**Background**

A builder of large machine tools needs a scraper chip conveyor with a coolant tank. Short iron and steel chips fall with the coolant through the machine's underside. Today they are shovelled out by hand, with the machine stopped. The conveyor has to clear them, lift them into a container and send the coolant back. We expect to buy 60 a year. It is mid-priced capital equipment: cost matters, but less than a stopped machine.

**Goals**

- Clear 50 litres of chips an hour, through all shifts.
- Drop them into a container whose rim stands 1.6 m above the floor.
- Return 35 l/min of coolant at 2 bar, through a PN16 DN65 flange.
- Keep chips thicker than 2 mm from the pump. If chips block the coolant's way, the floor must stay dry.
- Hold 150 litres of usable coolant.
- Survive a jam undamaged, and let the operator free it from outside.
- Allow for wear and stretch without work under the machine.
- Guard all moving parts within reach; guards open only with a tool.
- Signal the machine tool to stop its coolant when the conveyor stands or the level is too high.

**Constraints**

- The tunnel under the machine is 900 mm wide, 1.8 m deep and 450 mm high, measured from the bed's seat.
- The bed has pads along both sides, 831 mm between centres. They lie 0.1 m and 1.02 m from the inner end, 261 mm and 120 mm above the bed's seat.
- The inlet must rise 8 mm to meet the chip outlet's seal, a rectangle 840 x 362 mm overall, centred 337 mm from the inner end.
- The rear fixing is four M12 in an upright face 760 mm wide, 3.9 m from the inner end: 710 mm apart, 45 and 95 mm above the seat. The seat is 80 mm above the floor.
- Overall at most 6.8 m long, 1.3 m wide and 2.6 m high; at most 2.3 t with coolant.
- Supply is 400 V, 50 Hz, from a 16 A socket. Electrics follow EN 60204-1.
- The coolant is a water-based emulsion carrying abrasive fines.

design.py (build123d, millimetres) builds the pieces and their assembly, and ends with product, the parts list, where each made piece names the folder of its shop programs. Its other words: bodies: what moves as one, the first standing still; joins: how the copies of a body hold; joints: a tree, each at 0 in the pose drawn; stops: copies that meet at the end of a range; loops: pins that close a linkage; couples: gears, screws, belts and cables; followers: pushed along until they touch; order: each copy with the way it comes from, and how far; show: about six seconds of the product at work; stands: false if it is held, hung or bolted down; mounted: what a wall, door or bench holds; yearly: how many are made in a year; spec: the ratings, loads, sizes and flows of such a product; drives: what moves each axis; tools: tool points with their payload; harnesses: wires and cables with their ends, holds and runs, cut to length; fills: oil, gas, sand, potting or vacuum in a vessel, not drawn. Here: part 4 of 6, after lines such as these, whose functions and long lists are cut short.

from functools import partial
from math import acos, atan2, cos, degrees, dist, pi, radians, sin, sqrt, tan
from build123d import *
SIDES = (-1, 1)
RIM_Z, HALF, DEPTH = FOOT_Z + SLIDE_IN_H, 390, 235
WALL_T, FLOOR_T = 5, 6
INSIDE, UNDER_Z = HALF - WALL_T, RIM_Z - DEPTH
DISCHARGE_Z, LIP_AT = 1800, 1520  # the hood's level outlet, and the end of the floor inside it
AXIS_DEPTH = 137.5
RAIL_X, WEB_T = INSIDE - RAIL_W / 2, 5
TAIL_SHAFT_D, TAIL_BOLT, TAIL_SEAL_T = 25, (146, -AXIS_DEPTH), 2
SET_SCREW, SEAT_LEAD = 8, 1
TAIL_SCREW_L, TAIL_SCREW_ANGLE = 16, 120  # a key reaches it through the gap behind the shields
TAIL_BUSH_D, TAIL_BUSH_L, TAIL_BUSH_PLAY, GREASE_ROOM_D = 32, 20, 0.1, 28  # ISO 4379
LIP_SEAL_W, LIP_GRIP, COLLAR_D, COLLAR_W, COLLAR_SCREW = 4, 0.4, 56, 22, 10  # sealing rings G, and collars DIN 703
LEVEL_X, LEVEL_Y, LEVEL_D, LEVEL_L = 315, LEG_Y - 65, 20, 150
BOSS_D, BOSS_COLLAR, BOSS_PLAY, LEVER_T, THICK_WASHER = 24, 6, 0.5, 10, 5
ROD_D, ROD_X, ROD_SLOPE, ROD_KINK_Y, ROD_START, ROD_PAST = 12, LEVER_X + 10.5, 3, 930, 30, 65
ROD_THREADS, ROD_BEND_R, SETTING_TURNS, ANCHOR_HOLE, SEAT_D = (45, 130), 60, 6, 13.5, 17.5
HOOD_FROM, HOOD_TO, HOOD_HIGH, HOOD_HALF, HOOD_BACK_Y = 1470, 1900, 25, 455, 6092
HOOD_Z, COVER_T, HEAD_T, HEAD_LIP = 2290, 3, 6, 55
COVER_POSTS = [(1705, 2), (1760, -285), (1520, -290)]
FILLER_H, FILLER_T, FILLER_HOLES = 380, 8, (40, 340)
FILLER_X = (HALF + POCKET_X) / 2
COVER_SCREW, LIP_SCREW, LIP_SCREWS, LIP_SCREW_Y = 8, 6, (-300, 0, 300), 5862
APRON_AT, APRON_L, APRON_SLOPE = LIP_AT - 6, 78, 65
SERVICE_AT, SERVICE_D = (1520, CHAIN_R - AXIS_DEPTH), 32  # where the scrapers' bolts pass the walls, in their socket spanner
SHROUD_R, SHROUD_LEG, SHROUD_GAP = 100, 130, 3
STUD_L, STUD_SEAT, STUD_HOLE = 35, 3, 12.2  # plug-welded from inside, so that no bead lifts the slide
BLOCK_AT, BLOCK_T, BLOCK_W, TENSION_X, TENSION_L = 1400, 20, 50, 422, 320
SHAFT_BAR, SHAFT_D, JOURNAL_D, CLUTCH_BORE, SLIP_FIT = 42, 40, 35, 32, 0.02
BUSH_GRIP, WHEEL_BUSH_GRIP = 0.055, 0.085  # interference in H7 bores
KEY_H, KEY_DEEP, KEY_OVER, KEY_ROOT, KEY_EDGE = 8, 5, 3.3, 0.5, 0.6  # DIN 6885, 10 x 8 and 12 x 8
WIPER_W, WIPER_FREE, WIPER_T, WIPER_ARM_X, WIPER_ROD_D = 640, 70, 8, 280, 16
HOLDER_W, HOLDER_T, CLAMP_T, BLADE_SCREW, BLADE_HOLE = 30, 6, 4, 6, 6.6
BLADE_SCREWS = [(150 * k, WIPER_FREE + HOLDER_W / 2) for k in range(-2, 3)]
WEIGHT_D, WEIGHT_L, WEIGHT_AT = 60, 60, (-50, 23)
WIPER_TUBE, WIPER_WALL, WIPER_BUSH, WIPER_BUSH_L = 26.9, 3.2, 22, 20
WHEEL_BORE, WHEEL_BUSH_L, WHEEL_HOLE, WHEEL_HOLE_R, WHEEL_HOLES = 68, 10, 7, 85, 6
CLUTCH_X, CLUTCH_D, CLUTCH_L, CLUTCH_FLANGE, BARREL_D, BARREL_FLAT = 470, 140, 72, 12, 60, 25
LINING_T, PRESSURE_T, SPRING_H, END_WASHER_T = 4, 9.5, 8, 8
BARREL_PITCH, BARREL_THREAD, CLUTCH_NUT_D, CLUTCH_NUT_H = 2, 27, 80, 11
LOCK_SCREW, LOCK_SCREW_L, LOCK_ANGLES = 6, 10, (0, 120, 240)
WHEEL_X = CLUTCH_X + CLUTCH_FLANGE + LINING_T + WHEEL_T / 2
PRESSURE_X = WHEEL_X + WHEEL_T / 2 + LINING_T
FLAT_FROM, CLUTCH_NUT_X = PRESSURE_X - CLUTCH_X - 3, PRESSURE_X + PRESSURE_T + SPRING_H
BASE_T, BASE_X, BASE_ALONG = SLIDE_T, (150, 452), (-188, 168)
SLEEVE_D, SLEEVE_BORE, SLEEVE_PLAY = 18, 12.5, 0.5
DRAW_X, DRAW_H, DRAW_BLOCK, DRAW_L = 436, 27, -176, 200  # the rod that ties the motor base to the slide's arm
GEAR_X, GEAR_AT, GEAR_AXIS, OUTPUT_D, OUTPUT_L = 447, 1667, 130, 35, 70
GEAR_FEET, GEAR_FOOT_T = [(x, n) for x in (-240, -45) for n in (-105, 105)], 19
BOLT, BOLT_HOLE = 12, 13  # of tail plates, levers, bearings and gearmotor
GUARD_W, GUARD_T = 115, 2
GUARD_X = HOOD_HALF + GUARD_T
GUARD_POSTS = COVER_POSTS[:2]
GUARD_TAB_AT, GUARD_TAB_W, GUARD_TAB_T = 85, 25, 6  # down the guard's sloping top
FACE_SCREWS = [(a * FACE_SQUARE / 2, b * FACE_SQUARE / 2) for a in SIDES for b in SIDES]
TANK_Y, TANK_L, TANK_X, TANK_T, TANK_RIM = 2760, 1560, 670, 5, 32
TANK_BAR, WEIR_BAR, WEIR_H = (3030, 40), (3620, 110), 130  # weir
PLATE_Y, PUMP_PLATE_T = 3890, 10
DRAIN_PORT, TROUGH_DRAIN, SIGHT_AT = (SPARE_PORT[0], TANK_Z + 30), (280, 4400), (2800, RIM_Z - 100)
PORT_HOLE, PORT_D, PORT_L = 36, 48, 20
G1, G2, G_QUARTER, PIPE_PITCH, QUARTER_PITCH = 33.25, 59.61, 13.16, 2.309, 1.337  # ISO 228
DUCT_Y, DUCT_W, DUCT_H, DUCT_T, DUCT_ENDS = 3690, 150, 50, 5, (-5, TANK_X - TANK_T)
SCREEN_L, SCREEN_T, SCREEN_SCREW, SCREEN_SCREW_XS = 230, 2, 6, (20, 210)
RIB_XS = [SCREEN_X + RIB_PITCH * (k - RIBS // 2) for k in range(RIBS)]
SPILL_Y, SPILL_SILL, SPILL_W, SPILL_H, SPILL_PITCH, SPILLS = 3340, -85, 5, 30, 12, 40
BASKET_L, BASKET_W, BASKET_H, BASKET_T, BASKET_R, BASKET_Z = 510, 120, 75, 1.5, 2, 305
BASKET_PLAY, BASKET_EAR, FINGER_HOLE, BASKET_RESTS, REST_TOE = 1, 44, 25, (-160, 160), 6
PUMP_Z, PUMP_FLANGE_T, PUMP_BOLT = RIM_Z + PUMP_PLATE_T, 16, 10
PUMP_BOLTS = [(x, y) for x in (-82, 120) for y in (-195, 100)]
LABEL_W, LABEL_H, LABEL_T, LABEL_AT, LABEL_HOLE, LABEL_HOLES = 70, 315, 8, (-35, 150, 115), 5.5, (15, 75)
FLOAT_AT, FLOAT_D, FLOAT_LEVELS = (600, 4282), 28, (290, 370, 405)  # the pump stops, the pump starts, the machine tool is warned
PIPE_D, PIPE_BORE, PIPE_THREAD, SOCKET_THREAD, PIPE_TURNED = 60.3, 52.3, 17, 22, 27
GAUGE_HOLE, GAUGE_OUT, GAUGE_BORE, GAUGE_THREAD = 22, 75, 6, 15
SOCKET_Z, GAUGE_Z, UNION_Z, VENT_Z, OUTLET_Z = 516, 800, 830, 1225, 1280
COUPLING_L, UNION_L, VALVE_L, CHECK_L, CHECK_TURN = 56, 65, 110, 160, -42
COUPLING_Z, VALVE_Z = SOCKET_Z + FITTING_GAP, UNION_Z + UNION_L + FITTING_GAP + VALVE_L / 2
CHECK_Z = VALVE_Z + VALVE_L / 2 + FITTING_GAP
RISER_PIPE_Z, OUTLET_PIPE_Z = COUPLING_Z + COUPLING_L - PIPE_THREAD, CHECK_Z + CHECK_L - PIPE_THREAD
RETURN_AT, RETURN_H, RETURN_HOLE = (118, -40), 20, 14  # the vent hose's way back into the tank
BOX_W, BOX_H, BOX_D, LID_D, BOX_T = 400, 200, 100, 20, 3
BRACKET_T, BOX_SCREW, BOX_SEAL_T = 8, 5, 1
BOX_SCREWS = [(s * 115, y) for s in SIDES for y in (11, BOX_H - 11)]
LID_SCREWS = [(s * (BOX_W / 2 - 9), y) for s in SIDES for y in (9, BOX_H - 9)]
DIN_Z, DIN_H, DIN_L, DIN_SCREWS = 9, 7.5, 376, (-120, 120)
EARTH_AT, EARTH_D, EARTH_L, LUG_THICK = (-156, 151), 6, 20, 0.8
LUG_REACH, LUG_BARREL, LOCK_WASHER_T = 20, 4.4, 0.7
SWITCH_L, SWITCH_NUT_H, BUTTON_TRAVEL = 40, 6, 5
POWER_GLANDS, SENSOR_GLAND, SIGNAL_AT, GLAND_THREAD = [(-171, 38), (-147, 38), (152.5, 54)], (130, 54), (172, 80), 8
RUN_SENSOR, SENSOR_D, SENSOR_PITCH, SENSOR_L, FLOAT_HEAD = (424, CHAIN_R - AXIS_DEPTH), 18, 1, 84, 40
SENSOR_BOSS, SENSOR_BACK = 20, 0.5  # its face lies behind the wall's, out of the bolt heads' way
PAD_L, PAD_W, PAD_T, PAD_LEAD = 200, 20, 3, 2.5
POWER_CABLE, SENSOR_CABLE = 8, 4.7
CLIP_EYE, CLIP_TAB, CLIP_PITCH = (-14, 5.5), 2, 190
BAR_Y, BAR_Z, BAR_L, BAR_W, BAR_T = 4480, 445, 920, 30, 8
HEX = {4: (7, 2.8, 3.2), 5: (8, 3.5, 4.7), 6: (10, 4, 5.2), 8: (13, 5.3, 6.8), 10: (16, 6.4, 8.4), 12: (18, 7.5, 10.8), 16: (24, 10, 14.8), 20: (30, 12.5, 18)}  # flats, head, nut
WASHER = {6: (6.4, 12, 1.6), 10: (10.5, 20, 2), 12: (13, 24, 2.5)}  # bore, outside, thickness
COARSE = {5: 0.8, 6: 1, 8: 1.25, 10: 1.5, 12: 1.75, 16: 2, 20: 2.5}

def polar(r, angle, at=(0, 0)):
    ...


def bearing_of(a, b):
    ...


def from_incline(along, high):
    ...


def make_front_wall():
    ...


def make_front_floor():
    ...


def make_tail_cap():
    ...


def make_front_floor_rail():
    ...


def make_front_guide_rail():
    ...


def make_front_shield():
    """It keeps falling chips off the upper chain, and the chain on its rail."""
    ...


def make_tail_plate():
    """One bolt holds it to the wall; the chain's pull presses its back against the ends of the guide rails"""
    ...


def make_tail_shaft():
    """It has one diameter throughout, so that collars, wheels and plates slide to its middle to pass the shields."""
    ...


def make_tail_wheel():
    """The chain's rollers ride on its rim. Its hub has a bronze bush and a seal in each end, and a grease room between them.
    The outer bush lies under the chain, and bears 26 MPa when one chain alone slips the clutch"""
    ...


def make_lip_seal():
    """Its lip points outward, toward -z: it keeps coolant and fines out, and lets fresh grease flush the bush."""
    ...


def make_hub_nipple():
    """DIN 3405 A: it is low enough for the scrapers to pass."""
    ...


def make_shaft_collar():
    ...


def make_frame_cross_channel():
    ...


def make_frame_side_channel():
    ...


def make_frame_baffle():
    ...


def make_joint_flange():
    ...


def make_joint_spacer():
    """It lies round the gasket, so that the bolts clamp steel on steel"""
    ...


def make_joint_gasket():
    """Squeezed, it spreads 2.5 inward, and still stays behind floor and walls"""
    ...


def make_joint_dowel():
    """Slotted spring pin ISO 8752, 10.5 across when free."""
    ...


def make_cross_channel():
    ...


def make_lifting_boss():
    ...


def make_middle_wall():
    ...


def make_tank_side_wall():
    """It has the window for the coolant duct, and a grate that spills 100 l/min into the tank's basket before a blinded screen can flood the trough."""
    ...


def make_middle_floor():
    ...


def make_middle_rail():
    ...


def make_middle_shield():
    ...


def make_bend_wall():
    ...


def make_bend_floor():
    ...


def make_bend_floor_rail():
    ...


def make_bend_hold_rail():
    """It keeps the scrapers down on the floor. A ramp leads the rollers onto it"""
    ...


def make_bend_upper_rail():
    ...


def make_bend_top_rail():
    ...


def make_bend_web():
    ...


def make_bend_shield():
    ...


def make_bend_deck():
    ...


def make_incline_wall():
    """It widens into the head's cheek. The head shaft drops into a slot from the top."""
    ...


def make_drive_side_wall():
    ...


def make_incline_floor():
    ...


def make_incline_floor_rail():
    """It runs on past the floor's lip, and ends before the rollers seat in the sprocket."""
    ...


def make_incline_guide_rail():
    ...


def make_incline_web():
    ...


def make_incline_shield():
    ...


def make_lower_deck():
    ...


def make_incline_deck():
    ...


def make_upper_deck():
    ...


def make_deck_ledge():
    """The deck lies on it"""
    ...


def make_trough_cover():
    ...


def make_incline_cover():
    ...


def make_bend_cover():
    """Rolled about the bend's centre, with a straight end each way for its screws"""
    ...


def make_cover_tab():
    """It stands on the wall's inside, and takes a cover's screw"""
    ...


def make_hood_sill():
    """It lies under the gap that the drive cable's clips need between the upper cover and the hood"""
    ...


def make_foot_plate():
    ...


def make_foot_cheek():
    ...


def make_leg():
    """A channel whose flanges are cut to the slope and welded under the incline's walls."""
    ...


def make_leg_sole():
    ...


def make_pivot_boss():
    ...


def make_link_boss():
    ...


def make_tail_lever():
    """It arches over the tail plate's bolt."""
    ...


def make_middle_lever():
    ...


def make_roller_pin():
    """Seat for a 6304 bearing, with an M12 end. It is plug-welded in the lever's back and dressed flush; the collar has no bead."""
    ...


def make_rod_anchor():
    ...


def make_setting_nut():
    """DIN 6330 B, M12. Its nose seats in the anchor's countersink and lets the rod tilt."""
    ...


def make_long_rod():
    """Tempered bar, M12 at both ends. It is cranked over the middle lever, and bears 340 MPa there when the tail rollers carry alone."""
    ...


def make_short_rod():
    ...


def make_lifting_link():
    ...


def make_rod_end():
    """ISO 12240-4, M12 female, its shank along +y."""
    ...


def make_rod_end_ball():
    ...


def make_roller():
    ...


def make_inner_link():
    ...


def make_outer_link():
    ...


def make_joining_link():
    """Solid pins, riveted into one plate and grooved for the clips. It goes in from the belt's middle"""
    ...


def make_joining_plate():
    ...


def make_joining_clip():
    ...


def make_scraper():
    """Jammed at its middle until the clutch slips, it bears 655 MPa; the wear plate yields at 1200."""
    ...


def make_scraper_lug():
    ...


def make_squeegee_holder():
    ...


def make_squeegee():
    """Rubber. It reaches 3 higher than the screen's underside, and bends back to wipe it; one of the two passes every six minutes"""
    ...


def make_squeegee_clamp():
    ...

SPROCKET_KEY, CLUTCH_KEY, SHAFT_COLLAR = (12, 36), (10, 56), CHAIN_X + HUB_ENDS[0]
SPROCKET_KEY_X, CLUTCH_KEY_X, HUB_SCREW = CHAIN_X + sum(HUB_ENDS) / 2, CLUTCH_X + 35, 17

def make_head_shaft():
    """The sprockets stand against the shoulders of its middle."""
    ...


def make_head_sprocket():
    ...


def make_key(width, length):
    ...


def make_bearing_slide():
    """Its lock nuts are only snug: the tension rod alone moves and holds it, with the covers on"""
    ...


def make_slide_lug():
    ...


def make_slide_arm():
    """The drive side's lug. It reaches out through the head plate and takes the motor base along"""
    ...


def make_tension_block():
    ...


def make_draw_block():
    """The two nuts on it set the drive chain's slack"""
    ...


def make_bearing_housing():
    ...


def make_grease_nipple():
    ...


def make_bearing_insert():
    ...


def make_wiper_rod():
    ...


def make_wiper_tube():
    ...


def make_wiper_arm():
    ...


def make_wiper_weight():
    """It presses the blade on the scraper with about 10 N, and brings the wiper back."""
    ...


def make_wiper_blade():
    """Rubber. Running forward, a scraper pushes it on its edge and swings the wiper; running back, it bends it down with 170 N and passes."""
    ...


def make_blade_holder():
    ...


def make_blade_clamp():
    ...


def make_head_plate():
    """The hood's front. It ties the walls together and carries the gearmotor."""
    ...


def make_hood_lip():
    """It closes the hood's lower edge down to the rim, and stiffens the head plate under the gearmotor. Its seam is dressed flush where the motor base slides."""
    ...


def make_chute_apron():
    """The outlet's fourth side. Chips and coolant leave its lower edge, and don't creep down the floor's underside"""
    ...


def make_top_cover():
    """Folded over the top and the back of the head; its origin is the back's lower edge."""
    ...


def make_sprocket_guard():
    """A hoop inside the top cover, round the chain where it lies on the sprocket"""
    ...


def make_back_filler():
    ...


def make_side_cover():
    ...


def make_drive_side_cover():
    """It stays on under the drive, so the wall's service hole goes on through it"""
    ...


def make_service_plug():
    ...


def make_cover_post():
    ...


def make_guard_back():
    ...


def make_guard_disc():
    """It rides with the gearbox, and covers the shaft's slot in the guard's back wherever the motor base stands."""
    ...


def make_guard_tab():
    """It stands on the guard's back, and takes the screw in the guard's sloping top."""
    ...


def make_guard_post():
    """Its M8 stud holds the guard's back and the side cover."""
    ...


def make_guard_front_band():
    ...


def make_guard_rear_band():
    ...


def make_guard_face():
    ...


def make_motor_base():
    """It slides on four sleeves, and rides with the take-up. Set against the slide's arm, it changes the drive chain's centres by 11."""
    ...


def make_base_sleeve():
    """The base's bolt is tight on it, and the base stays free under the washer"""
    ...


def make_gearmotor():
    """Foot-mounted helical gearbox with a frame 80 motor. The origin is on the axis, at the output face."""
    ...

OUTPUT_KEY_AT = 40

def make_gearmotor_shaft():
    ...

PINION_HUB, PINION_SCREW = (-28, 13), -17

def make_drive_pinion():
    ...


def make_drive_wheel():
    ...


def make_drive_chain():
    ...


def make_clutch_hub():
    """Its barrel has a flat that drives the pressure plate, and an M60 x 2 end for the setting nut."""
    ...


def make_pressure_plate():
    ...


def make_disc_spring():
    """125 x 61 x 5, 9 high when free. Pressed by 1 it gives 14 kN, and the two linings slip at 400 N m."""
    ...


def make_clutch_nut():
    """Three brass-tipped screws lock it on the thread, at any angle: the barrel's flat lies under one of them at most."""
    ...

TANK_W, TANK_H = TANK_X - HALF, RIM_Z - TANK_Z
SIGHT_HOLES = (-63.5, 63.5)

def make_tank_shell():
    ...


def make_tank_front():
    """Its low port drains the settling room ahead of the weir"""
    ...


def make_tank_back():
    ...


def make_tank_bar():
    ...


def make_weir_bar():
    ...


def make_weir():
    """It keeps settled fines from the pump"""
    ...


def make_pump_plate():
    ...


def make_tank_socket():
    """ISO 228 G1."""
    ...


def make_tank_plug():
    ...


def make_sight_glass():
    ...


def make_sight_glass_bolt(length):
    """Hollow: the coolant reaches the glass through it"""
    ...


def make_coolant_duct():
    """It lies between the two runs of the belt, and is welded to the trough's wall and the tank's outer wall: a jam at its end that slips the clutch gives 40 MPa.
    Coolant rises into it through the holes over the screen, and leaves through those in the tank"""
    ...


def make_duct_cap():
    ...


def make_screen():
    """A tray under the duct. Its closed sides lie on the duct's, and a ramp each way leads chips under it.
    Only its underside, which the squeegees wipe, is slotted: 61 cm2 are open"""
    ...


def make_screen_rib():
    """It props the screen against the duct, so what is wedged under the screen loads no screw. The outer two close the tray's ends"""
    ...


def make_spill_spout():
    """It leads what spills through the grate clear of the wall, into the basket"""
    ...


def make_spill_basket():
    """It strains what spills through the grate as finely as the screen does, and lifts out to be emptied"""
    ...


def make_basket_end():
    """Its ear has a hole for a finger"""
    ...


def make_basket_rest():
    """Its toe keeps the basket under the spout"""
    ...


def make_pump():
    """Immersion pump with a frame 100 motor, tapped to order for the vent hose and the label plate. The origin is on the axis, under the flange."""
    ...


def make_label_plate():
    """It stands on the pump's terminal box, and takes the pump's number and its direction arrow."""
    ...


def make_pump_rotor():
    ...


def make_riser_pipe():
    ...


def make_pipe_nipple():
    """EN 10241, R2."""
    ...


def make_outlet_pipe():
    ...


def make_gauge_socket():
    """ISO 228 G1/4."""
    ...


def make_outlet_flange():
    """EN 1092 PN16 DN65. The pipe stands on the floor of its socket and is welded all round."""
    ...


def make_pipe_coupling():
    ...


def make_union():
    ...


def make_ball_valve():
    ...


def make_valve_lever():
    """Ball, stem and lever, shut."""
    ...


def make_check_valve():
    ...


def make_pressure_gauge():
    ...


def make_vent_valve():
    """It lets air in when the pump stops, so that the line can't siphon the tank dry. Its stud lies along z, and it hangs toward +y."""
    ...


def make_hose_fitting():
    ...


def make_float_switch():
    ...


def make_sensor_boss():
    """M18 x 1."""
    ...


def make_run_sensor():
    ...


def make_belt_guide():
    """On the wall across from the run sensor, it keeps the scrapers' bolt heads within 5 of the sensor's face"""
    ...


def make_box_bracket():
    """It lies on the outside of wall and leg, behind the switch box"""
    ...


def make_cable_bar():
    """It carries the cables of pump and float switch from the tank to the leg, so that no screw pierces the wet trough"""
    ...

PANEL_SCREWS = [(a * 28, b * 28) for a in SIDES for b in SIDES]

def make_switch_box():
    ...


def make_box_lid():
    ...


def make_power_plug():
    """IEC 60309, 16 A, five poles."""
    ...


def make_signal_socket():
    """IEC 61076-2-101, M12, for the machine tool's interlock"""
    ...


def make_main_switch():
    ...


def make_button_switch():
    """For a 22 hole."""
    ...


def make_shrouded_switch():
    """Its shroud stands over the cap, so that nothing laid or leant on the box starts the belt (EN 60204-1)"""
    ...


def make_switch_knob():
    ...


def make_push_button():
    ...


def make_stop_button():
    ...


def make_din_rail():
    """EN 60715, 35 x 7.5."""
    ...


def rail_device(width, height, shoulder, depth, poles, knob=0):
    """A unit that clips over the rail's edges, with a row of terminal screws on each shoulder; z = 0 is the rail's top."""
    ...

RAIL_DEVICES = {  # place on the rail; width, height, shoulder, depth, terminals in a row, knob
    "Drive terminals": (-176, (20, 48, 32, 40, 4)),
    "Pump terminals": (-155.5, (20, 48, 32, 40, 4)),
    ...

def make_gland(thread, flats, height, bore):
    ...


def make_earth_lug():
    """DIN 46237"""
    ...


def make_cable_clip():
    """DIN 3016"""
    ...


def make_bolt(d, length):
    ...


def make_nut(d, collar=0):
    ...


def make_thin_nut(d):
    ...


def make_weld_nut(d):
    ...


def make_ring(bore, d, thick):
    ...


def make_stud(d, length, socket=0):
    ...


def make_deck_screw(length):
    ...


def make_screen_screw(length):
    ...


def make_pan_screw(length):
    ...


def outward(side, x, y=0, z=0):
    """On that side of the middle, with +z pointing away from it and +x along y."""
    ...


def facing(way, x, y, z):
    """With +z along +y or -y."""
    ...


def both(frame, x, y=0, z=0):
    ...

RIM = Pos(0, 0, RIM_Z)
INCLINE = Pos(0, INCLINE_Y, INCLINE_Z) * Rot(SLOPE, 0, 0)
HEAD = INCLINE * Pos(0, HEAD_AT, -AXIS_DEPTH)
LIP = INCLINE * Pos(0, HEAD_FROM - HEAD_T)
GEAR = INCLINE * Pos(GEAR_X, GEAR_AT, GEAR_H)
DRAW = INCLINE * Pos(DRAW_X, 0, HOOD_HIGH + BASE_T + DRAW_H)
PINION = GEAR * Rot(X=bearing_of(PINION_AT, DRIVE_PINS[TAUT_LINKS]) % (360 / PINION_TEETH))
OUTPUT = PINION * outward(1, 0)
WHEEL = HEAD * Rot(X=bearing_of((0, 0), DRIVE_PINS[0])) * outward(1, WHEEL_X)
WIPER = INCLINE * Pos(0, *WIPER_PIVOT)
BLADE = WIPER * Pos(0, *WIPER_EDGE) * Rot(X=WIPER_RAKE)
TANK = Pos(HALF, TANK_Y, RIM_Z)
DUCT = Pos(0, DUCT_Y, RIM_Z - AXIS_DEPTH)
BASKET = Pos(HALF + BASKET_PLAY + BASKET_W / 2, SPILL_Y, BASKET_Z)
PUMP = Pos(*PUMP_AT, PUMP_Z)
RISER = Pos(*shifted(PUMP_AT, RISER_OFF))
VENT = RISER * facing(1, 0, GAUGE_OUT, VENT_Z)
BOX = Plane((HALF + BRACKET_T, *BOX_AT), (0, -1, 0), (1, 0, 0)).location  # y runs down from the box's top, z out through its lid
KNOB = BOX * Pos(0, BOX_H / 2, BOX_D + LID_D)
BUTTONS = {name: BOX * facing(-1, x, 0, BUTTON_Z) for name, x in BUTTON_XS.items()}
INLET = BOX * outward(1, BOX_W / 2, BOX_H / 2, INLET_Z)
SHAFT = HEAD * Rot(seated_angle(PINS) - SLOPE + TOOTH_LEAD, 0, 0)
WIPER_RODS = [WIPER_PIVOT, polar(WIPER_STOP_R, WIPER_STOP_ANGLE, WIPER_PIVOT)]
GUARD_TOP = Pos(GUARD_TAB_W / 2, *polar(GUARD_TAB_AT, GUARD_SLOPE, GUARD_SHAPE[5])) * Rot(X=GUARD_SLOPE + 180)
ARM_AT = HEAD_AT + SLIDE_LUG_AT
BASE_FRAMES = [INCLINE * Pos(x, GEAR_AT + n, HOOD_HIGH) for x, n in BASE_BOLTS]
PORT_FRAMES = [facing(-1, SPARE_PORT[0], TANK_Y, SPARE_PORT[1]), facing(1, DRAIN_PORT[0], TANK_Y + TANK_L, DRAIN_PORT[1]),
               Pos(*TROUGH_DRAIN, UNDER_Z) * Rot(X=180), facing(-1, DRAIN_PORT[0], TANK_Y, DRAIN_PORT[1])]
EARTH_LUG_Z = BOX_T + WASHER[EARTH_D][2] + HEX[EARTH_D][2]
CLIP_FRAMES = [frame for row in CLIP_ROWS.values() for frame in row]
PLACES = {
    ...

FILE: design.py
    "Tension nut": [INCLINE * facing(way, s * TENSION_X, BLOCK_AT + way * BLOCK_T / 2, -AXIS_DEPTH) for way in (1, -1) for s in SIDES],
    "Wiper rod": [INCLINE * outward(1, 0, *p) for p in WIPER_RODS],
    "Wiper bolt": [INCLINE * outward(s, HALF, *p) for p in WIPER_RODS for s in SIDES],
    "Wiper tube": [WIPER * outward(1, 0)],
    "Wiper bush": [WIPER * outward(s, INSIDE - 1 - WIPER_BUSH_L) for s in SIDES],
    "Wiper arm": both(WIPER, WIPER_ARM_X),
    "Wiper weight": [WIPER * outward(s, WIPER_ARM_X + WALL_T / 2, *WEIGHT_AT) for s in SIDES],
    "Blade holder": [BLADE * Pos(Z=-WIPER_T)],
    "Wiper blade": [BLADE],
    "Blade clamp": [BLADE * Pos(Z=CLAMP_T)],
    "Blade screw": [BLADE * Pos(*p, CLAMP_T) for p in BLADE_SCREWS],
    "Head plate": [INCLINE],
    "Hood lip": [LIP],
    "Chute apron": [Pos(0, *from_incline(APRON_AT, -DEPTH)) * Rot(X=-APRON_SLOPE) * Pos(Z=COVER_T)],
    "Back filler": both(Pos(0, HOOD_BACK_Y, DISCHARGE_Z), FILLER_X),
    "Top cover": [Pos(0, HOOD_BACK_Y + COVER_T, DISCHARGE_Z)],
    "Sprocket guard": both(INCLINE, RAIL_X - SHROUD_GAP, HOOD_TO - COVER_T - SHROUD_R, -AXIS_DEPTH),
    "Top cover screw": [Pos(x, LIP_SCREW_Y, HOOD_Z) for x in LIP_SCREWS],
    "Back cover screw": [facing(1, s * FILLER_X, HOOD_BACK_Y + COVER_T, DISCHARGE_Z + z) for z in FILLER_HOLES for s in SIDES],
    "Cover post": [INCLINE * outward(s, HALF, *p) for p in COVER_POSTS for s in SIDES],
    "Side cover": [INCLINE * Pos(-HOOD_HALF, 0)],
    "Drive side cover": [INCLINE * Pos(HOOD_HALF, 0)],
    "Service plug": [INCLINE * outward(1, HOOD_HALF, *SERVICE_AT)],
    "Side cover screw": [INCLINE * outward(s, HOOD_HALF, *p) for p in COVER_POSTS for s in SIDES if s < 0 or p not in GUARD_POSTS],
    "Guard back": [INCLINE * Pos(HOOD_HALF, 0)],
    "Guard tab": [INCLINE * Pos(GUARD_X, 0) * GUARD_TOP * Pos(Z=-GUARD_T - GUARD_TAB_T)],
    "Guard top screw": [INCLINE * Pos(GUARD_X, 0) * GUARD_TOP],
    "Guard post": [INCLINE * outward(1, GUARD_X, *p) for p in GUARD_POSTS],
    "Guard front band": [INCLINE * Pos(GUARD_X, 0)],
    "Guard rear band": [INCLINE * Pos(GUARD_X, 0)],
    "Guard face": [INCLINE * Pos(GUARD_X + GUARD_W, 0)],
    "Guard screw": [INCLINE * outward(1, GUARD_X + GUARD_W + GUARD_T, *p) for p in GUARD_POSTS],
    "Motor base": [INCLINE * Pos(0, GEAR_AT, HOOD_HIGH)],
    "Base sleeve": BASE_FRAMES,
    "Base washer": [f * Pos(Z=BASE_T + SLEEVE_PLAY) for f in BASE_FRAMES],
    "Base bolt": [f * Pos(Z=BASE_T + SLEEVE_PLAY + THICK_WASHER) for f in BASE_FRAMES],
    "Base nut": [f * Pos(Z=-HEAD_T) * Rot(X=180) for f in BASE_FRAMES],
    "Draw block": [DRAW * Pos(0, GEAR_AT + DRAW_BLOCK) * Rot(Y=-90)],
    "Draw rod": [DRAW * facing(1, 0, ARM_AT + BLOCK_T / 2, 0)],
    "Draw lock nut": [DRAW * facing(-1, 0, ARM_AT - BLOCK_T / 2, 0)],
    "Draw nut": [DRAW * facing(way, 0, GEAR_AT + DRAW_BLOCK + way * BASE_T / 2, 0) for way in (1, -1)],
    "Gearmotor": [GEAR],
    "Gearmotor shaft": [OUTPUT],
    "Gearmotor bolt": [GEAR * Pos(*p, GEAR_FOOT_T - GEAR_AXIS) for p in GEAR_FEET],
    "Guard disc": [GEAR],
    "Guard disc screw": [GEAR * outward(1, GUARD_T, *p) for p in FACE_SCREWS],
    "Drive key": [OUTPUT * Pos(OUTPUT_D / 2 - KEY_DEEP, 0, OUTPUT_KEY_AT), SHAFT * outward(1, CLUTCH_KEY_X, CLUTCH_BORE / 2 - KEY_DEEP)],
    "Drive pinion": [OUTPUT * Pos(Z=WHEEL_X - GEAR_X)],
    "Pinion set screw": [PINION * facing(1, WHEEL_X - GEAR_X + PINION_SCREW, OUTPUT_D / 2 - KEY_DEEP + KEY_H + 12, 0)],
    "Drive chain": [HEAD * Pos(WHEEL_X, 0)],
    "Drive wheel": [WHEEL],
    "Wheel bush": [WHEEL * Pos(Z=-WHEEL_BUSH_L / 2)],
    "Clutch hub": [SHAFT * outward(1, CLUTCH_X)],
    "Clutch lining": [SHAFT * outward(1, x) for x in (CLUTCH_X + CLUTCH_FLANGE, PRESSURE_X - LINING_T)],
    "Pressure plate": [SHAFT * outward(1, PRESSURE_X)],
    "Disc spring": [SHAFT * outward(1, PRESSURE_X + PRESSURE_T)],
    "Clutch nut": [SHAFT * outward(1, CLUTCH_NUT_X)],
    "Clutch set screw": [SHAFT * Rot(X=angle) * facing(1, CLUTCH_NUT_X + CLUTCH_NUT_H / 2, BARREL_D / 2 + LOCK_SCREW_L, 0) for angle in LOCK_ANGLES],
    "Shaft end washer": [SHAFT * outward(1, CLUTCH_X + CLUTCH_L)],
    "Shaft end bolt": [SHAFT * outward(1, CLUTCH_X + CLUTCH_L + END_WASHER_T)],
    "Tank shell": [TANK * Pos(0, TANK_T)],
    "Tank front": [TANK],
    "Tank back": [TANK * Pos(0, TANK_L - TANK_T)],
    "Tank bar": [Pos(HALF + (TANK_W - TANK_RIM) / 2, TANK_BAR[0], RIM_Z)],
    "Weir bar": [Pos(HALF + (TANK_W - TANK_RIM) / 2, WEIR_BAR[0], RIM_Z)],
    "Weir": [Pos(HALF, PLATE_Y - 50, RIM_Z)],
    "Pump plate": [PUMP],
    "Tank socket": PORT_FRAMES,
    "Tank plug": [f * Pos(Z=PORT_L) for f in PORT_FRAMES],
    "Sight glass": [Pos(TANK_X, *SIGHT_AT)],
    "Sight glass bolt": [outward(1, TANK_X + 12, SIGHT_AT[0], SIGHT_AT[1] + z) for z in SIGHT_HOLES],
    "Sight glass nut": [outward(-1, TANK_T - TANK_X, SIGHT_AT[0], SIGHT_AT[1] + z) for z in SIGHT_HOLES],
    "Coolant duct": [DUCT],
    "Duct cap": [DUCT * Pos(DUCT_ENDS[0], 0)],
    "Screen": [DUCT],
    "Screen rib": [DUCT * Pos(x, 0) for x in RIB_XS],
    "Screen screw": [DUCT * facing(s, x, s * (DUCT_W / 2 + SCREEN_T), 0) for x in SCREEN_SCREW_XS for s in SIDES],
    "Spill spout": [RIM * Pos(HALF, SPILL_Y, SPILL_SILL) * Rot(Z=-90)],
    "Basket rest": [Pos(HALF, SPILL_Y + y, BASKET_Z) for y in BASKET_RESTS],
    "Spill basket": [BASKET],
    "Basket end": [BASKET * Pos(0, s * (BASKET_L + BASKET_T) / 2) for s in SIDES],
    "Pump": [PUMP],
    "Pump rotor": [PUMP],
    "Pump washer": [PUMP * Pos(*p, PUMP_FLANGE_T) for p in PUMP_BOLTS],
    "Pump bolt": [PUMP * Pos(*p, PUMP_FLANGE_T + WASHER[PUMP_BOLT][2]) for p in PUMP_BOLTS],
    "Label plate": [PUMP * Pos(LABEL_AT)],
    "Label screw": [PUMP * Pos(LABEL_AT) * facing(1, 0, LABEL_T, z) for z in LABEL_HOLES],
    "Pipe coupling": [RISER * Pos(Z=COUPLING_Z)],
    "Riser pipe": [RISER * Pos(Z=RISER_PIPE_Z)],
    "Gauge socket": [RISER * facing(-1, 0, 0, GAUGE_Z), VENT * Pos(Z=-GAUGE_OUT)],
    "Pressure gauge": [RISER * facing(-1, 0, -GAUGE_OUT, GAUGE_Z)],
    "Union": [RISER * Pos(Z=UNION_Z)],
    "Pipe nipple": [RISER * Pos(Z=z - PIPE_THREAD) for z in (SOCKET_Z, UNION_Z + UNION_L, VALVE_Z + VALVE_L / 2)],
    "Ball valve": [RISER * Pos(Z=VALVE_Z)],
    "Valve lever": [RISER * Pos(Z=VALVE_Z)],
    "Check valve": [RISER * Pos(Z=CHECK_Z) * Rot(Z=CHECK_TURN)],
    "Outlet pipe": [RISER * Pos(Z=OUTLET_PIPE_Z) * Rot(Z=180)],
    "Outlet flange": [RISER * Pos(Z=OUTLET_Z)],
    "Vent valve": [VENT],
    "Hose fitting": [PUMP * Pos(*RETURN_AT, PUMP_FLANGE_T)],
    "Float switch": [Pos(*FLOAT_AT, PUMP_Z)],
    "Sensor boss": [INCLINE * outward(1, HALF, *RUN_SENSOR)],
    "Run sensor": [INCLINE * outward(1, INSIDE + SENSOR_BACK, *RUN_SENSOR)],
    "Belt guide": [INCLINE * outward(1, PAD_T - INSIDE, *RUN_SENSOR)],
    "Box bracket": [BOX],
    "Cable bar": [Pos(HALF, BAR_Y, BAR_Z)],
    "Switch box": [BOX],
    "Box screw seal": [BOX * Pos(*p, BOX_T) for p in BOX_SCREWS],
    "Box screw": [BOX * Pos(*p, BOX_T + BOX_SEAL_T) for p in BOX_SCREWS],
    "Box lid": [BOX * Pos(Z=BOX_D)],
    "Lid screw": [BOX * Pos(*p, BOX_D + LID_D) for p in LID_SCREWS],
    "DIN rail": [BOX * Pos(0, BOX_H / 2, DIN_Z)],
    "Rail screw": [BOX * Pos(x, BOX_H / 2, DIN_Z + 1) for x in DIN_SCREWS],
    **{name: [BOX * Pos(x, BOX_H / 2, DIN_Z + DIN_H)] for name, (x, _) in RAIL_DEVICES.items()},
    "Earth stud": [BOX * Pos(*EARTH_AT, EARTH_L)],
    "Earth stud seal": [BOX * Pos(*EARTH_AT, BOX_T)],
    "Earth nut": [BOX * Pos(*EARTH_AT, z) for z in (EARTH_LUG_Z - HEX[EARTH_D][2], EARTH_LUG_Z + LUG_THICK + LOCK_WASHER_T)],
    "Earth lug": [BOX * Pos(*EARTH_AT, EARTH_LUG_Z)],

    "Earth lock washer": [BOX * Pos(*EARTH_AT, EARTH_LUG_Z + LUG_THICK)],
    "Main switch": [KNOB],
    "Switch knob": [KNOB],
    **{f"{name} {part}": [frame] for name, frame in BUTTONS.items() for part in ("switch", "button")},
    "Switch nut": [f * Pos(Z=-BOX_T - SWITCH_NUT_H) for f in BUTTONS.values()],
    "Power plug": [INLET],
    "Panel screw": [f * Pos(*p, 6) for f in (INLET, KNOB) for p in PANEL_SCREWS],
    "Panel nut": [f * Pos(*p, -BOX_T) * Rot(X=180) for f in (INLET, KNOB) for p in PANEL_SCREWS],
    "Power gland": [BOX * facing(1, x, BOX_H, z) for x, z in POWER_GLANDS],
    "Sensor gland": [BOX * facing(-1, SENSOR_GLAND[0], 0, SENSOR_GLAND[1])],
    "Signal socket": [BOX * facing(1, SIGNAL_AT[0], BOX_H, SIGNAL_AT[1])],
    "Cable clip": CLIP_FRAMES,
    "Clip screw": [f * Pos(Z=CLIP_TAB) for f in CLIP_FRAMES],
}


def placed(name, piece):
    return [place * piece for place in PLACES[name]]


if __name__ == "__main__":
    assembly = Compound(children=[
        *placed("Front wall", make_front_wall()),  # Front wall
        *placed("Front floor", make_front_floor()),  # Front floor
        *placed("Tail cap", make_tail_cap()),  # Tail cap
        *placed("Front floor rail", make_front_floor_rail()),  # Front floor rail
        *placed("Front guide rail", make_front_guide_rail()),  # Front guide rail
        *placed("Front shield", make_front_shield()),  # Front shield
        *placed("Frame cross channel", make_frame_cross_channel()),  # Frame cross channel
        *placed("Frame side channel", make_frame_side_channel()),  # Frame side channel
        *placed("Frame baffle", make_frame_baffle()),  # Frame baffle
        *placed("Lifting boss", make_lifting_boss()),  # Lifting boss
        *placed("Tail plate", make_tail_plate()),  # Tail plate
        *placed("Tail shaft", make_tail_shaft()),  # Tail shaft
        *placed("Tail wheel", make_tail_wheel()),  # Tail wheel
        *placed("Tail bush", make_ring(TAIL_SHAFT_D + TAIL_BUSH_PLAY, TAIL_BUSH_D + BUSH_GRIP, TAIL_BUSH_L)),  # Tail bush
        *placed("Hub nipple", make_hub_nipple()),  # Hub nipple
        *placed("Lip seal", make_lip_seal()),  # Lip seal
        *placed("Shaft collar", make_shaft_collar()),  # Shaft collar
        *placed("Collar set screw", make_stud(COLLAR_SCREW, TAIL_SCREW_L, 5)),  # Collar set screw
        *placed("Tail set screw", make_stud(SET_SCREW, TAIL_SCREW_L, 4)),  # Tail set screw
        *placed("Tail bolt seal", make_ring(12.5, 22, TAIL_SEAL_T)),  # Tail bolt seal
        *placed("Tail bolt", make_bolt(12, 20)),  # Tail bolt
        *placed("Joint flange", make_joint_flange()),  # Joint flange
        *placed("Joint spacer", make_joint_spacer()),  # Joint spacer
        *placed("Joint gasket", make_joint_gasket()),  # Joint gasket
        *placed("Joint dowel", make_joint_dowel()),  # Joint dowel
        *placed("Joint bolt", make_bolt(10, 45)),  # Joint bolt
        *placed("Joint washer", make_ring(*WASHER[10])),  # Joint washer
        *placed("Joint nut", make_nut(10, 3)),  # Joint nut
        *placed("Cross channel", make_cross_channel()),  # Cross channel
        *placed("Middle wall", make_middle_wall()),  # Middle wall
        *placed("Tank side wall", make_tank_side_wall()),  # Tank side wall
        *placed("Middle floor", make_middle_floor()),  # Middle floor
        *placed("Middle rail", make_middle_rail()),  # Middle rail
        *placed("Middle shield", make_middle_shield()),  # Middle shield
        *placed("Bend wall", make_bend_wall()),  # Bend wall
        *placed("Bend floor", make_bend_floor()),  # Bend floor
        *placed("Bend floor rail", make_bend_floor_rail()),  # Bend floor rail
        *placed("Bend hold rail", make_bend_hold_rail()),  # Bend hold rail
        *placed("Bend upper rail", make_bend_upper_rail()),  # Bend upper rail
        *placed("Bend top rail", make_bend_top_rail()),  # Bend top rail
        *placed("Bend web", make_bend_web()),  # Bend web
        *placed("Bend shield", make_bend_shield()),  # Bend shield
        *placed("Bend deck", make_bend_deck()),  # Bend deck
        *placed("Incline wall", make_incline_wall()),  # Incline wall
        *placed("Drive side wall", make_drive_side_wall()),  # Drive side wall
        *placed("Incline floor", make_incline_floor()),  # Incline floor
        *placed("Incline floor rail", make_incline_floor_rail()),  # Incline floor rail
        *placed("Incline guide rail", make_incline_guide_rail()),  # Incline guide rail
        *placed("Incline web", make_incline_web()),  # Incline web
        *placed("Incline shield", make_incline_shield()),  # Incline shield
        *placed("Deck ledge", make_deck_ledge()),  # Deck ledge
        *placed("Lower deck", make_lower_deck()),  # Lower deck
        *placed("Incline deck", make_incline_deck()),  # Incline deck
        *placed("Upper deck", make_upper_deck()),  # Upper deck
        *placed("Deck screw", make_deck_screw(12)),  # Deck screw
        *placed("Cover tab", make_cover_tab()),  # Cover tab
        *placed("Hood sill", make_hood_sill()),  # Hood sill
        *placed("Trough cover", make_trough_cover()),  # Trough cover
        *placed("Bend cover", make_bend_cover()),  # Bend cover
        *placed("Incline cover", make_incline_cover()),  # Incline cover
        *placed("Belt cover screw", make_bolt(6, 12)),  # Belt cover screw
        *placed("Foot plate", make_foot_plate()),  # Foot plate
        *placed("Foot cheek", make_foot_cheek()),  # Foot cheek
        *placed("Leg", make_leg()),  # Leg
        *placed("Leg sole", make_leg_sole()),  # Leg sole
        *placed("Levelling screw", make_bolt(LEVEL_D, LEVEL_L)),  # Levelling screw
        *placed("Levelling nut", make_nut(LEVEL_D)),  # Levelling nut
        *placed("Pivot boss", make_pivot_boss()),  # Pivot boss
        *placed("Link boss", make_link_boss()),  # Link boss
        *placed("Pivot washer", make_ring(13, 35, THICK_WASHER)),  # Pivot washer
        *placed("Pivot bolt", make_bolt(12, 20)),  # Pivot bolt
        *placed("Lifting link", make_lifting_link()),  # Lifting link
        *placed("Tail lever", make_tail_lever()),  # Tail lever
        *placed("Middle lever", make_middle_lever()),  # Middle lever
        *placed("Roller pin", make_roller_pin()),  # Roller pin
        *placed("Roller", make_roller()),  # Roller
        *placed("Roller washer", make_ring(13, 26, THICK_WASHER)),  # Roller washer
        *placed("Roller nut", make_thin_nut(BOLT)),  # Roller nut
        *placed("Eye washer", make_ring(*WASHER[12])),  # Eye washer
        *placed("Rod end ball", make_rod_end_ball()),  # Rod end ball
        *placed("Eye bolt", make_bolt(12, 30)),  # Eye bolt
        *placed("Rod end", make_rod_end()),  # Rod end
        *placed("Rod lock nut", make_nut(12)),  # Rod lock nut
        *placed("Long rod", make_long_rod()),  # Long rod
        *placed("Short rod", make_short_rod()),  # Short rod
        *placed("Rod anchor", make_rod_anchor()),  # Rod anchor
        *placed("Anchor washer", make_ring(13, 35, THICK_WASHER)),  # Anchor washer
        *placed("Jam nut", make_nut(12)),  # Jam nut
        *placed("Setting nut", make_setting_nut()),  # Setting nut
        *placed("Outer link", make_outer_link()),  # Outer link
        *placed("Inner link", make_inner_link()),  # Inner link
        *placed("Joining link", make_joining_link()),  # Joining link
        *placed("Joining plate", make_joining_plate()),  # Joining plate
        *placed("Joining clip", make_joining_clip()),  # Joining clip
        *placed("Scraper", make_scraper()),  # Scraper
        *placed("Scraper lug", make_scraper_lug()),  # Scraper lug
        *placed("Scraper bolt", make_bolt(8, 55)),  # Scraper bolt
        *placed("Scraper nut", make_nut(8, 2.4)),  # Scraper nut
        *placed("Squeegee holder", make_squeegee_holder()),  # Squeegee holder
        *placed("Squeegee", make_squeegee()),  # Squeegee
        *placed("Squeegee clamp", make_squeegee_clamp()),  # Squeegee clamp
        *placed("Squeegee screw", make_bolt(BLADE_SCREW, 14)),  # Squeegee screw
        *placed("Head shaft", make_head_shaft()),  # Head shaft
        *placed("Head sprocket", make_head_sprocket()),  # Head sprocket
        *placed("Sprocket key", make_key(*SPROCKET_KEY)),  # Sprocket key
        *placed("Sprocket set screw", make_stud(8, 12, 4)),  # Sprocket set screw
        *placed("Bearing slide", make_bearing_slide()),  # Bearing slide
        *placed("Slide lug", make_slide_lug()),  # Slide lug
        *placed("Slide arm", make_slide_arm()),  # Slide arm
        *placed("Slide stud", make_stud(BOLT, STUD_L)),  # Slide stud
        *placed("Slide washer", make_ring(*WASHER[12])),  # Slide washer
        *placed("Slide nut", make_nut(12, 3.6)),  # Slide nut
        *placed("Bearing housing", make_bearing_housing()),  # Bearing housing
        *placed("Bearing insert", make_bearing_insert()),  # Bearing insert
        *placed("Grease nipple", make_grease_nipple()),  # Grease nipple
        *placed("Insert set screw", make_stud(8, 8, 4)),  # Insert set screw
        *placed("Bearing washer", make_ring(*WASHER[12])),  # Bearing washer
        *placed("Bearing bolt", make_bolt(12, 30)),  # Bearing bolt
        *placed("Tension block", make_tension_block()),  # Tension block
        *placed("Tension rod", make_stud(16, TENSION_L)),  # Tension rod
        *placed("Tension lock nut", make_nut(16)),  # Tension lock nut
        *placed("Tension nut", make_nut(16)),  # Tension nut
        *placed("Wiper rod", make_wiper_rod()),  # Wiper rod
        *placed("Wiper bolt", make_bolt(8, 20)),  # Wiper bolt
        *placed("Wiper tube", make_wiper_tube()),  # Wiper tube
        *placed("Wiper bush", make_ring(WIPER_ROD_D + 0.1, WIPER_BUSH + BUSH_GRIP, WIPER_BUSH_L)),  # Wiper bush
        *placed("Wiper arm", make_wiper_arm()),  # Wiper arm
        *placed("Wiper weight", make_wiper_weight()),  # Wiper weight
        *placed("Blade holder", make_blade_holder()),  # Blade holder
        *placed("Wiper blade", make_wiper_blade()),  # Wiper blade
        *placed("Blade clamp", make_blade_clamp()),  # Blade clamp
        *placed("Blade screw", make_bolt(BLADE_SCREW, 20)),  # Blade screw
        *placed("Head plate", make_head_plate()),  # Head plate
        *placed("Hood lip", make_hood_lip()),  # Hood lip
        *placed("Chute apron", make_chute_apron()),  # Chute apron
        *placed("Back filler", make_back_filler()),  # Back filler
        *placed("Top cover", make_top_cover()),  # Top cover
        *placed("Sprocket guard", make_sprocket_guard()),  # Sprocket guard
        *placed("Top cover screw", make_bolt(6, 10)),  # Top cover screw
        *placed("Back cover screw", make_bolt(8, 12)),  # Back cover screw
        *placed("Cover post", make_cover_post()),  # Cover post
        *placed("Side cover", make_side_cover()),  # Side cover
        *placed("Drive side cover", make_drive_side_cover()),  # Drive side cover
        *placed("Service plug", make_service_plug()),  # Service plug
        *placed("Side cover screw", make_bolt(8, 16)),  # Side cover screw
        *placed("Guard back", make_guard_back()),  # Guard back
        *placed("Guard tab", make_guard_tab()),  # Guard tab
        *placed("Guard top screw", make_bolt(LIP_SCREW, 10)),  # Guard top screw
        *placed("Guard post", make_guard_post()),  # Guard post
        *placed("Guard front band", make_guard_front_band()),  # Guard front band
        *placed("Guard rear band", make_guard_rear_band()),  # Guard rear band
        *placed("Guard face", make_guard_face()),  # Guard face
        *placed("Guard screw", make_bolt(8, 16)),  # Guard screw
        *placed("Motor base", make_motor_base()),  # Motor base
        *placed("Base sleeve", make_base_sleeve()),  # Base sleeve
        *placed("Base bolt", make_bolt(12, 35)),  # Base bolt
        *placed("Base washer", make_ring(13, 26, THICK_WASHER)),  # Base washer
        *placed("Base nut", make_weld_nut(BOLT)),  # Base nut
        *placed("Draw block", make_draw_block()),  # Draw block
        *placed("Draw rod", make_stud(BOLT, DRAW_L)),  # Draw rod
        *placed("Draw lock nut", make_nut(BOLT)),  # Draw lock nut
        *placed("Draw nut", make_nut(BOLT)),  # Draw nut
        *placed("Gearmotor", make_gearmotor()),  # Gearmotor
        *placed("Gearmotor shaft", make_gearmotor_shaft()),  # Gearmotor shaft
        *placed("Gearmotor bolt", make_bolt(12, 30)),  # Gearmotor bolt
        *placed("Guard disc", make_guard_disc()),  # Guard disc
        *placed("Guard disc screw", make_screen_screw(12)),  # Guard disc screw
        *placed("Drive key", make_key(*CLUTCH_KEY)),  # Drive key
        *placed("Drive pinion", make_drive_pinion()),  # Drive pinion
        *placed("Pinion set screw", make_stud(8, 12, 4)),  # Pinion set screw
        *placed("Drive chain", make_drive_chain()),  # Drive chain
        *placed("Drive wheel", make_drive_wheel()),  # Drive wheel
        *placed("Wheel bush", make_ring(BARREL_D + 0.1, WHEEL_BORE + WHEEL_BUSH_GRIP, WHEEL_BUSH_L)),  # Wheel bush
        *placed("Clutch hub", make_clutch_hub()),  # Clutch hub
        *placed("Clutch lining", make_ring(BARREL_D + 0.5, CLUTCH_D, LINING_T)),  # Clutch lining
        *placed("Pressure plate", make_pressure_plate()),  # Pressure plate
        *placed("Disc spring", make_disc_spring()),  # Disc spring
        *placed("Clutch nut", make_clutch_nut()),  # Clutch nut
        *placed("Clutch set screw", make_stud(LOCK_SCREW, LOCK_SCREW_L, 3)),  # Clutch set screw
        *placed("Shaft end washer", make_ring(13.5, 44, END_WASHER_T)),  # Shaft end washer
        *placed("Shaft end bolt", make_bolt(12, 25)),  # Shaft end bolt
        *placed("Tank shell", make_tank_shell()),  # Tank shell
        *placed("Tank front", make_tank_front()),  # Tank front
        *placed("Tank back", make_tank_back()),  # Tank back
        *placed("Tank bar", make_tank_bar()),  # Tank bar
        *placed("Weir bar", make_weir_bar()),  # Weir bar
        *placed("Weir", make_weir()),  # Weir
        *placed("Pump plate", make_pump_plate()),  # Pump plate
        *placed("Tank socket", make_tank_socket()),  # Tank socket
        *placed("Tank plug", make_tank_plug()),  # Tank plug
        *placed("Sight glass", make_sight_glass()),  # Sight glass
        *placed("Sight glass bolt", make_sight_glass_bolt(30)),  # Sight glass bolt
        *placed("Sight glass nut", make_nut(10)),  # Sight glass nut
        *placed("Coolant duct", make_coolant_duct()),  # Coolant duct
        *placed("Duct cap", make_duct_cap()),  # Duct cap
        *placed("Screen", make_screen()),  # Screen
        *placed("Screen rib", make_screen_rib()),  # Screen rib
        *placed("Screen screw", make_screen_screw(10)),  # Screen screw
        *placed("Spill spout", make_spill_spout()),  # Spill spout
        *placed("Basket rest", make_basket_rest()),  # Basket rest
        *placed("Spill basket", make_spill_basket()),  # Spill basket
        *placed("Basket end", make_basket_end()),  # Basket end
        *placed("Pump", make_pump()),  # Pump
        *placed("Pump rotor", make_pump_rotor()),  # Pump rotor
        *placed("Pump washer", make_ring(*WASHER[10])),  # Pump washer
        *placed("Pump bolt", make_bolt(10, 30)),  # Pump bolt
        *placed("Label plate", make_label_plate()),  # Label plate
        *placed("Label screw", make_bolt(5, 16)),  # Label screw
        *placed("Pipe coupling", make_pipe_coupling()),  # Pipe coupling
        *placed("Riser pipe", make_riser_pipe()),  # Riser pipe
        *placed("Gauge socket", make_gauge_socket()),  # Gauge socket
        *placed("Pressure gauge", make_pressure_gauge()),  # Pressure gauge
        *placed("Union", make_union()),  # Union
        *placed("Pipe nipple", make_pipe_nipple()),  # Pipe nipple
        *placed("Ball valve", make_ball_valve()),  # Ball valve
        *placed("Valve lever", make_valve_lever()),  # Valve lever
        *placed("Check valve", make_check_valve()),  # Check valve
        *placed("Outlet pipe", make_outlet_pipe()),  # Outlet pipe
        *placed("Outlet flange", make_outlet_flange()),  # Outlet flange
        *placed("Vent valve", make_vent_valve()),  # Vent valve
        *placed("Hose fitting", make_hose_fitting()),  # Hose fitting
        *placed("Float switch", make_float_switch()),  # Float switch
        *placed("Sensor boss", make_sensor_boss()),  # Sensor boss
        *placed("Run sensor", make_run_sensor()),  # Run sensor
        *placed("Belt guide", make_belt_guide()),  # Belt guide
        *placed("Box bracket", make_box_bracket()),  # Box bracket
        *placed("Cable bar", make_cable_bar()),  # Cable bar
        *placed("Switch box", make_switch_box()),  # Switch box
        *placed("Box screw seal", make_ring(5.7, 10, BOX_SEAL_T)),  # Box screw seal
        *placed("Box screw", make_bolt(5, 10)),  # Box screw
        *placed("Box lid", make_box_lid()),  # Box lid
        *placed("Lid screw", make_pan_screw(30)),  # Lid screw
        *placed("DIN rail", make_din_rail()),  # DIN rail
        *placed("Rail screw", make_pan_screw(8)),  # Rail screw
        *placed("Drive terminals", rail_device(*RAIL_DEVICES["Drive terminals"][1])),  # Drive terminals
        *placed("Pump terminals", rail_device(*RAIL_DEVICES["Pump terminals"][1])),  # Pump terminals
        *placed("Float terminals", rail_device(*RAIL_DEVICES["Float terminals"][1])),  # Float terminals
        *placed("Earth terminal", rail_device(*RAIL_DEVICES["Earth terminal"][1])),  # Earth terminal
        *placed("Earth stud", make_stud(EARTH_D, EARTH_L)),  # Earth stud
        *placed("Earth stud seal", make_ring(*WASHER[EARTH_D])),  # Earth stud seal
        *placed("Earth nut", make_nut(EARTH_D)),  # Earth nut
        *placed("Earth lug", make_earth_lug()),  # Earth lug
        *placed("Earth lock washer", make_ring(6.4, 11, LOCK_WASHER_T)),  # Earth lock washer
        *placed("Drive breaker", rail_device(*RAIL_DEVICES["Drive breaker"][1])),  # Drive breaker
        *placed("Pump breaker", rail_device(*RAIL_DEVICES["Pump breaker"][1])),  # Pump breaker
        *placed("Drive contactor", rail_device(*RAIL_DEVICES["Drive contactor"][1])),  # Drive contactor
        *placed("Pump contactor", rail_device(*RAIL_DEVICES["Pump contactor"][1])),  # Pump contactor
        *placed("Control supply", rail_device(*RAIL_DEVICES["Control supply"][1])),  # Control supply
        *placed("Control relay", rail_device(*RAIL_DEVICES["Control relay"][1])),  # Control relay
        *placed("Run monitor", rail_device(*RAIL_DEVICES["Run monitor"][1])),  # Run monitor
        *placed("Main switch", make_main_switch()),  # Main switch
        *placed("Switch knob", make_switch_knob()),  # Switch knob
        *placed("Stop switch", make_button_switch()),  # Stop switch
        *placed("Stop button", make_stop_button()),  # Stop button
        *placed("Start switch", make_shrouded_switch()),  # Start switch
        *placed("Start button", make_push_button()),  # Start button
        *placed("Halt switch", make_button_switch()),  # Halt switch
        *placed("Halt button", make_push_button()),  # Halt button
        *placed("Reverse switch", make_shrouded_switch()),  # Reverse switch
        *placed("Reverse button", make_push_button()),  # Reverse button
        *placed("Switch nut", make_ring(22, 28, SWITCH_NUT_H)),  # Switch nut
        *placed("Power plug", make_power_plug()),  # Power plug
        *placed("Panel screw", make_pan_screw(16)),  # Panel screw
        *placed("Panel nut", make_nut(4)),  # Panel nut
        *placed("Power gland", make_gland(16, 19, 25, POWER_CABLE)),  # Power gland
        *placed("Sensor gland", make_gland(12, 15, 22, SENSOR_CABLE)),  # Sensor gland
        *placed("Signal socket", make_signal_socket()),  # Signal socket
        *placed("Cable clip", make_cable_clip()),  # Cable clip
        *placed("Clip screw", make_bolt(5, 8)),  # Clip screw
    ])

# ---------------------------------------------------------------- product

PAINT, BLACK, OILED, PRIMED = "#d9d8cf paint", "#1b1b1d paint", "#55565a paint", "#88888d paint"
S235, S355, C45 = "mild steel S235", "structural steel S355", "steel C45"


def each(*pieces):
    return [f"{piece}-{k + 1}" for piece in pieces for k in range(len(PLACES[piece]))]


def side(s, *pieces):
    """The copies on the near (-1) or the tank side (1)."""
    return [name for piece in pieces for name in each(piece)[s > 0::2]]


def made(material, finish, *names, **more):
    return {name: {"folder": name.lower().replace(" ", "_"), "material": material, "finish": finish, **more} for name in names}


def bought(what, *names, **more):
    return {name: {"bought": what, **more} for name in names}


def thread(male, d, pitch, start, end, at=(0, 0)):
    return {"male": male, "d": d, "pitch": pitch, "from": [*at, start], "to": [*at, end]}


def radial_thread(d, start, end, z, angle=0):
    return {"male": False, "d": d, "pitch": COARSE[d], "from": [*polar(start, angle), z], "to": [*polar(end, angle), z]}


def pipe_ends(male, start, end):
    return [thread(male, G2, PIPE_PITCH, start, start + SOCKET_THREAD), thread(male, G2, PIPE_PITCH, end, end - SOCKET_THREAD)]


def rod_ends(*line):
    start = polar(ROD_THREADS[1], bearing_of(line[-1], line[-2]), line[-1])
    return [{"male": True, "d": ROD_D, "pitch": 1.75, "from": [0, *a], "to": [0, *b]} for a, b in ((line[0], (ROD_THREADS[0], 0)), (line[-1], start))]


def point(frame, *xyz):
    return [round(v, 4) for v in (frame * Pos(*xyz)).position]


def way(frame, *xyz):
    return [round(v, 6) for v in (frame * Pos(*xyz)).position - frame.position]


GEARMOTOR = "helical gear motor 400 V 0.55 kW 6.4 rpm"
PUMP_UNIT = "centrifugal immersion pump 40 l/min with motor 400 V 3 kW"

pieces = {
    **made(S235, PAINT, "Front wall", "Tail cap", "Front shield", "Frame cross channel", "Frame side channel",
           "Lifting boss", "Joint flange", "Cross channel", "Middle wall", "Tank side wall", "Middle shield",
           "Bend wall", "Bend web", "Bend shield", "Bend deck", "Incline wall", "Drive side wall", "Incline web", "Sprocket guard",
           "Incline shield", "Lower deck", "Incline deck", "Upper deck", "Foot plate", "Foot cheek", "Leg", "Leg sole", "Rod anchor", "Bearing slide", "Slide lug",
           "Tension block", "Head plate", "Hood lip", "Back filler", "Top cover", "Cover post", "Side cover", "Drive side cover", "Guard back",
           "Guard front band", "Guard rear band", "Guard face", "Motor base", "Tank front", "Tank back", "Tank bar", "Weir bar", "Weir",
           "Pump plate", "Sensor boss", "Box bracket", "Cable bar", "Wiper tube", "Wiper arm", "Wiper weight", "Blade holder", "Blade clamp",
           "Outlet flange", "Chute apron", "Deck ledge", "Label plate", "Slide arm", "Draw block", "Guard tab",
           "Cover tab", "Hood sill", "Trough cover", "Bend cover", "Incline cover"),
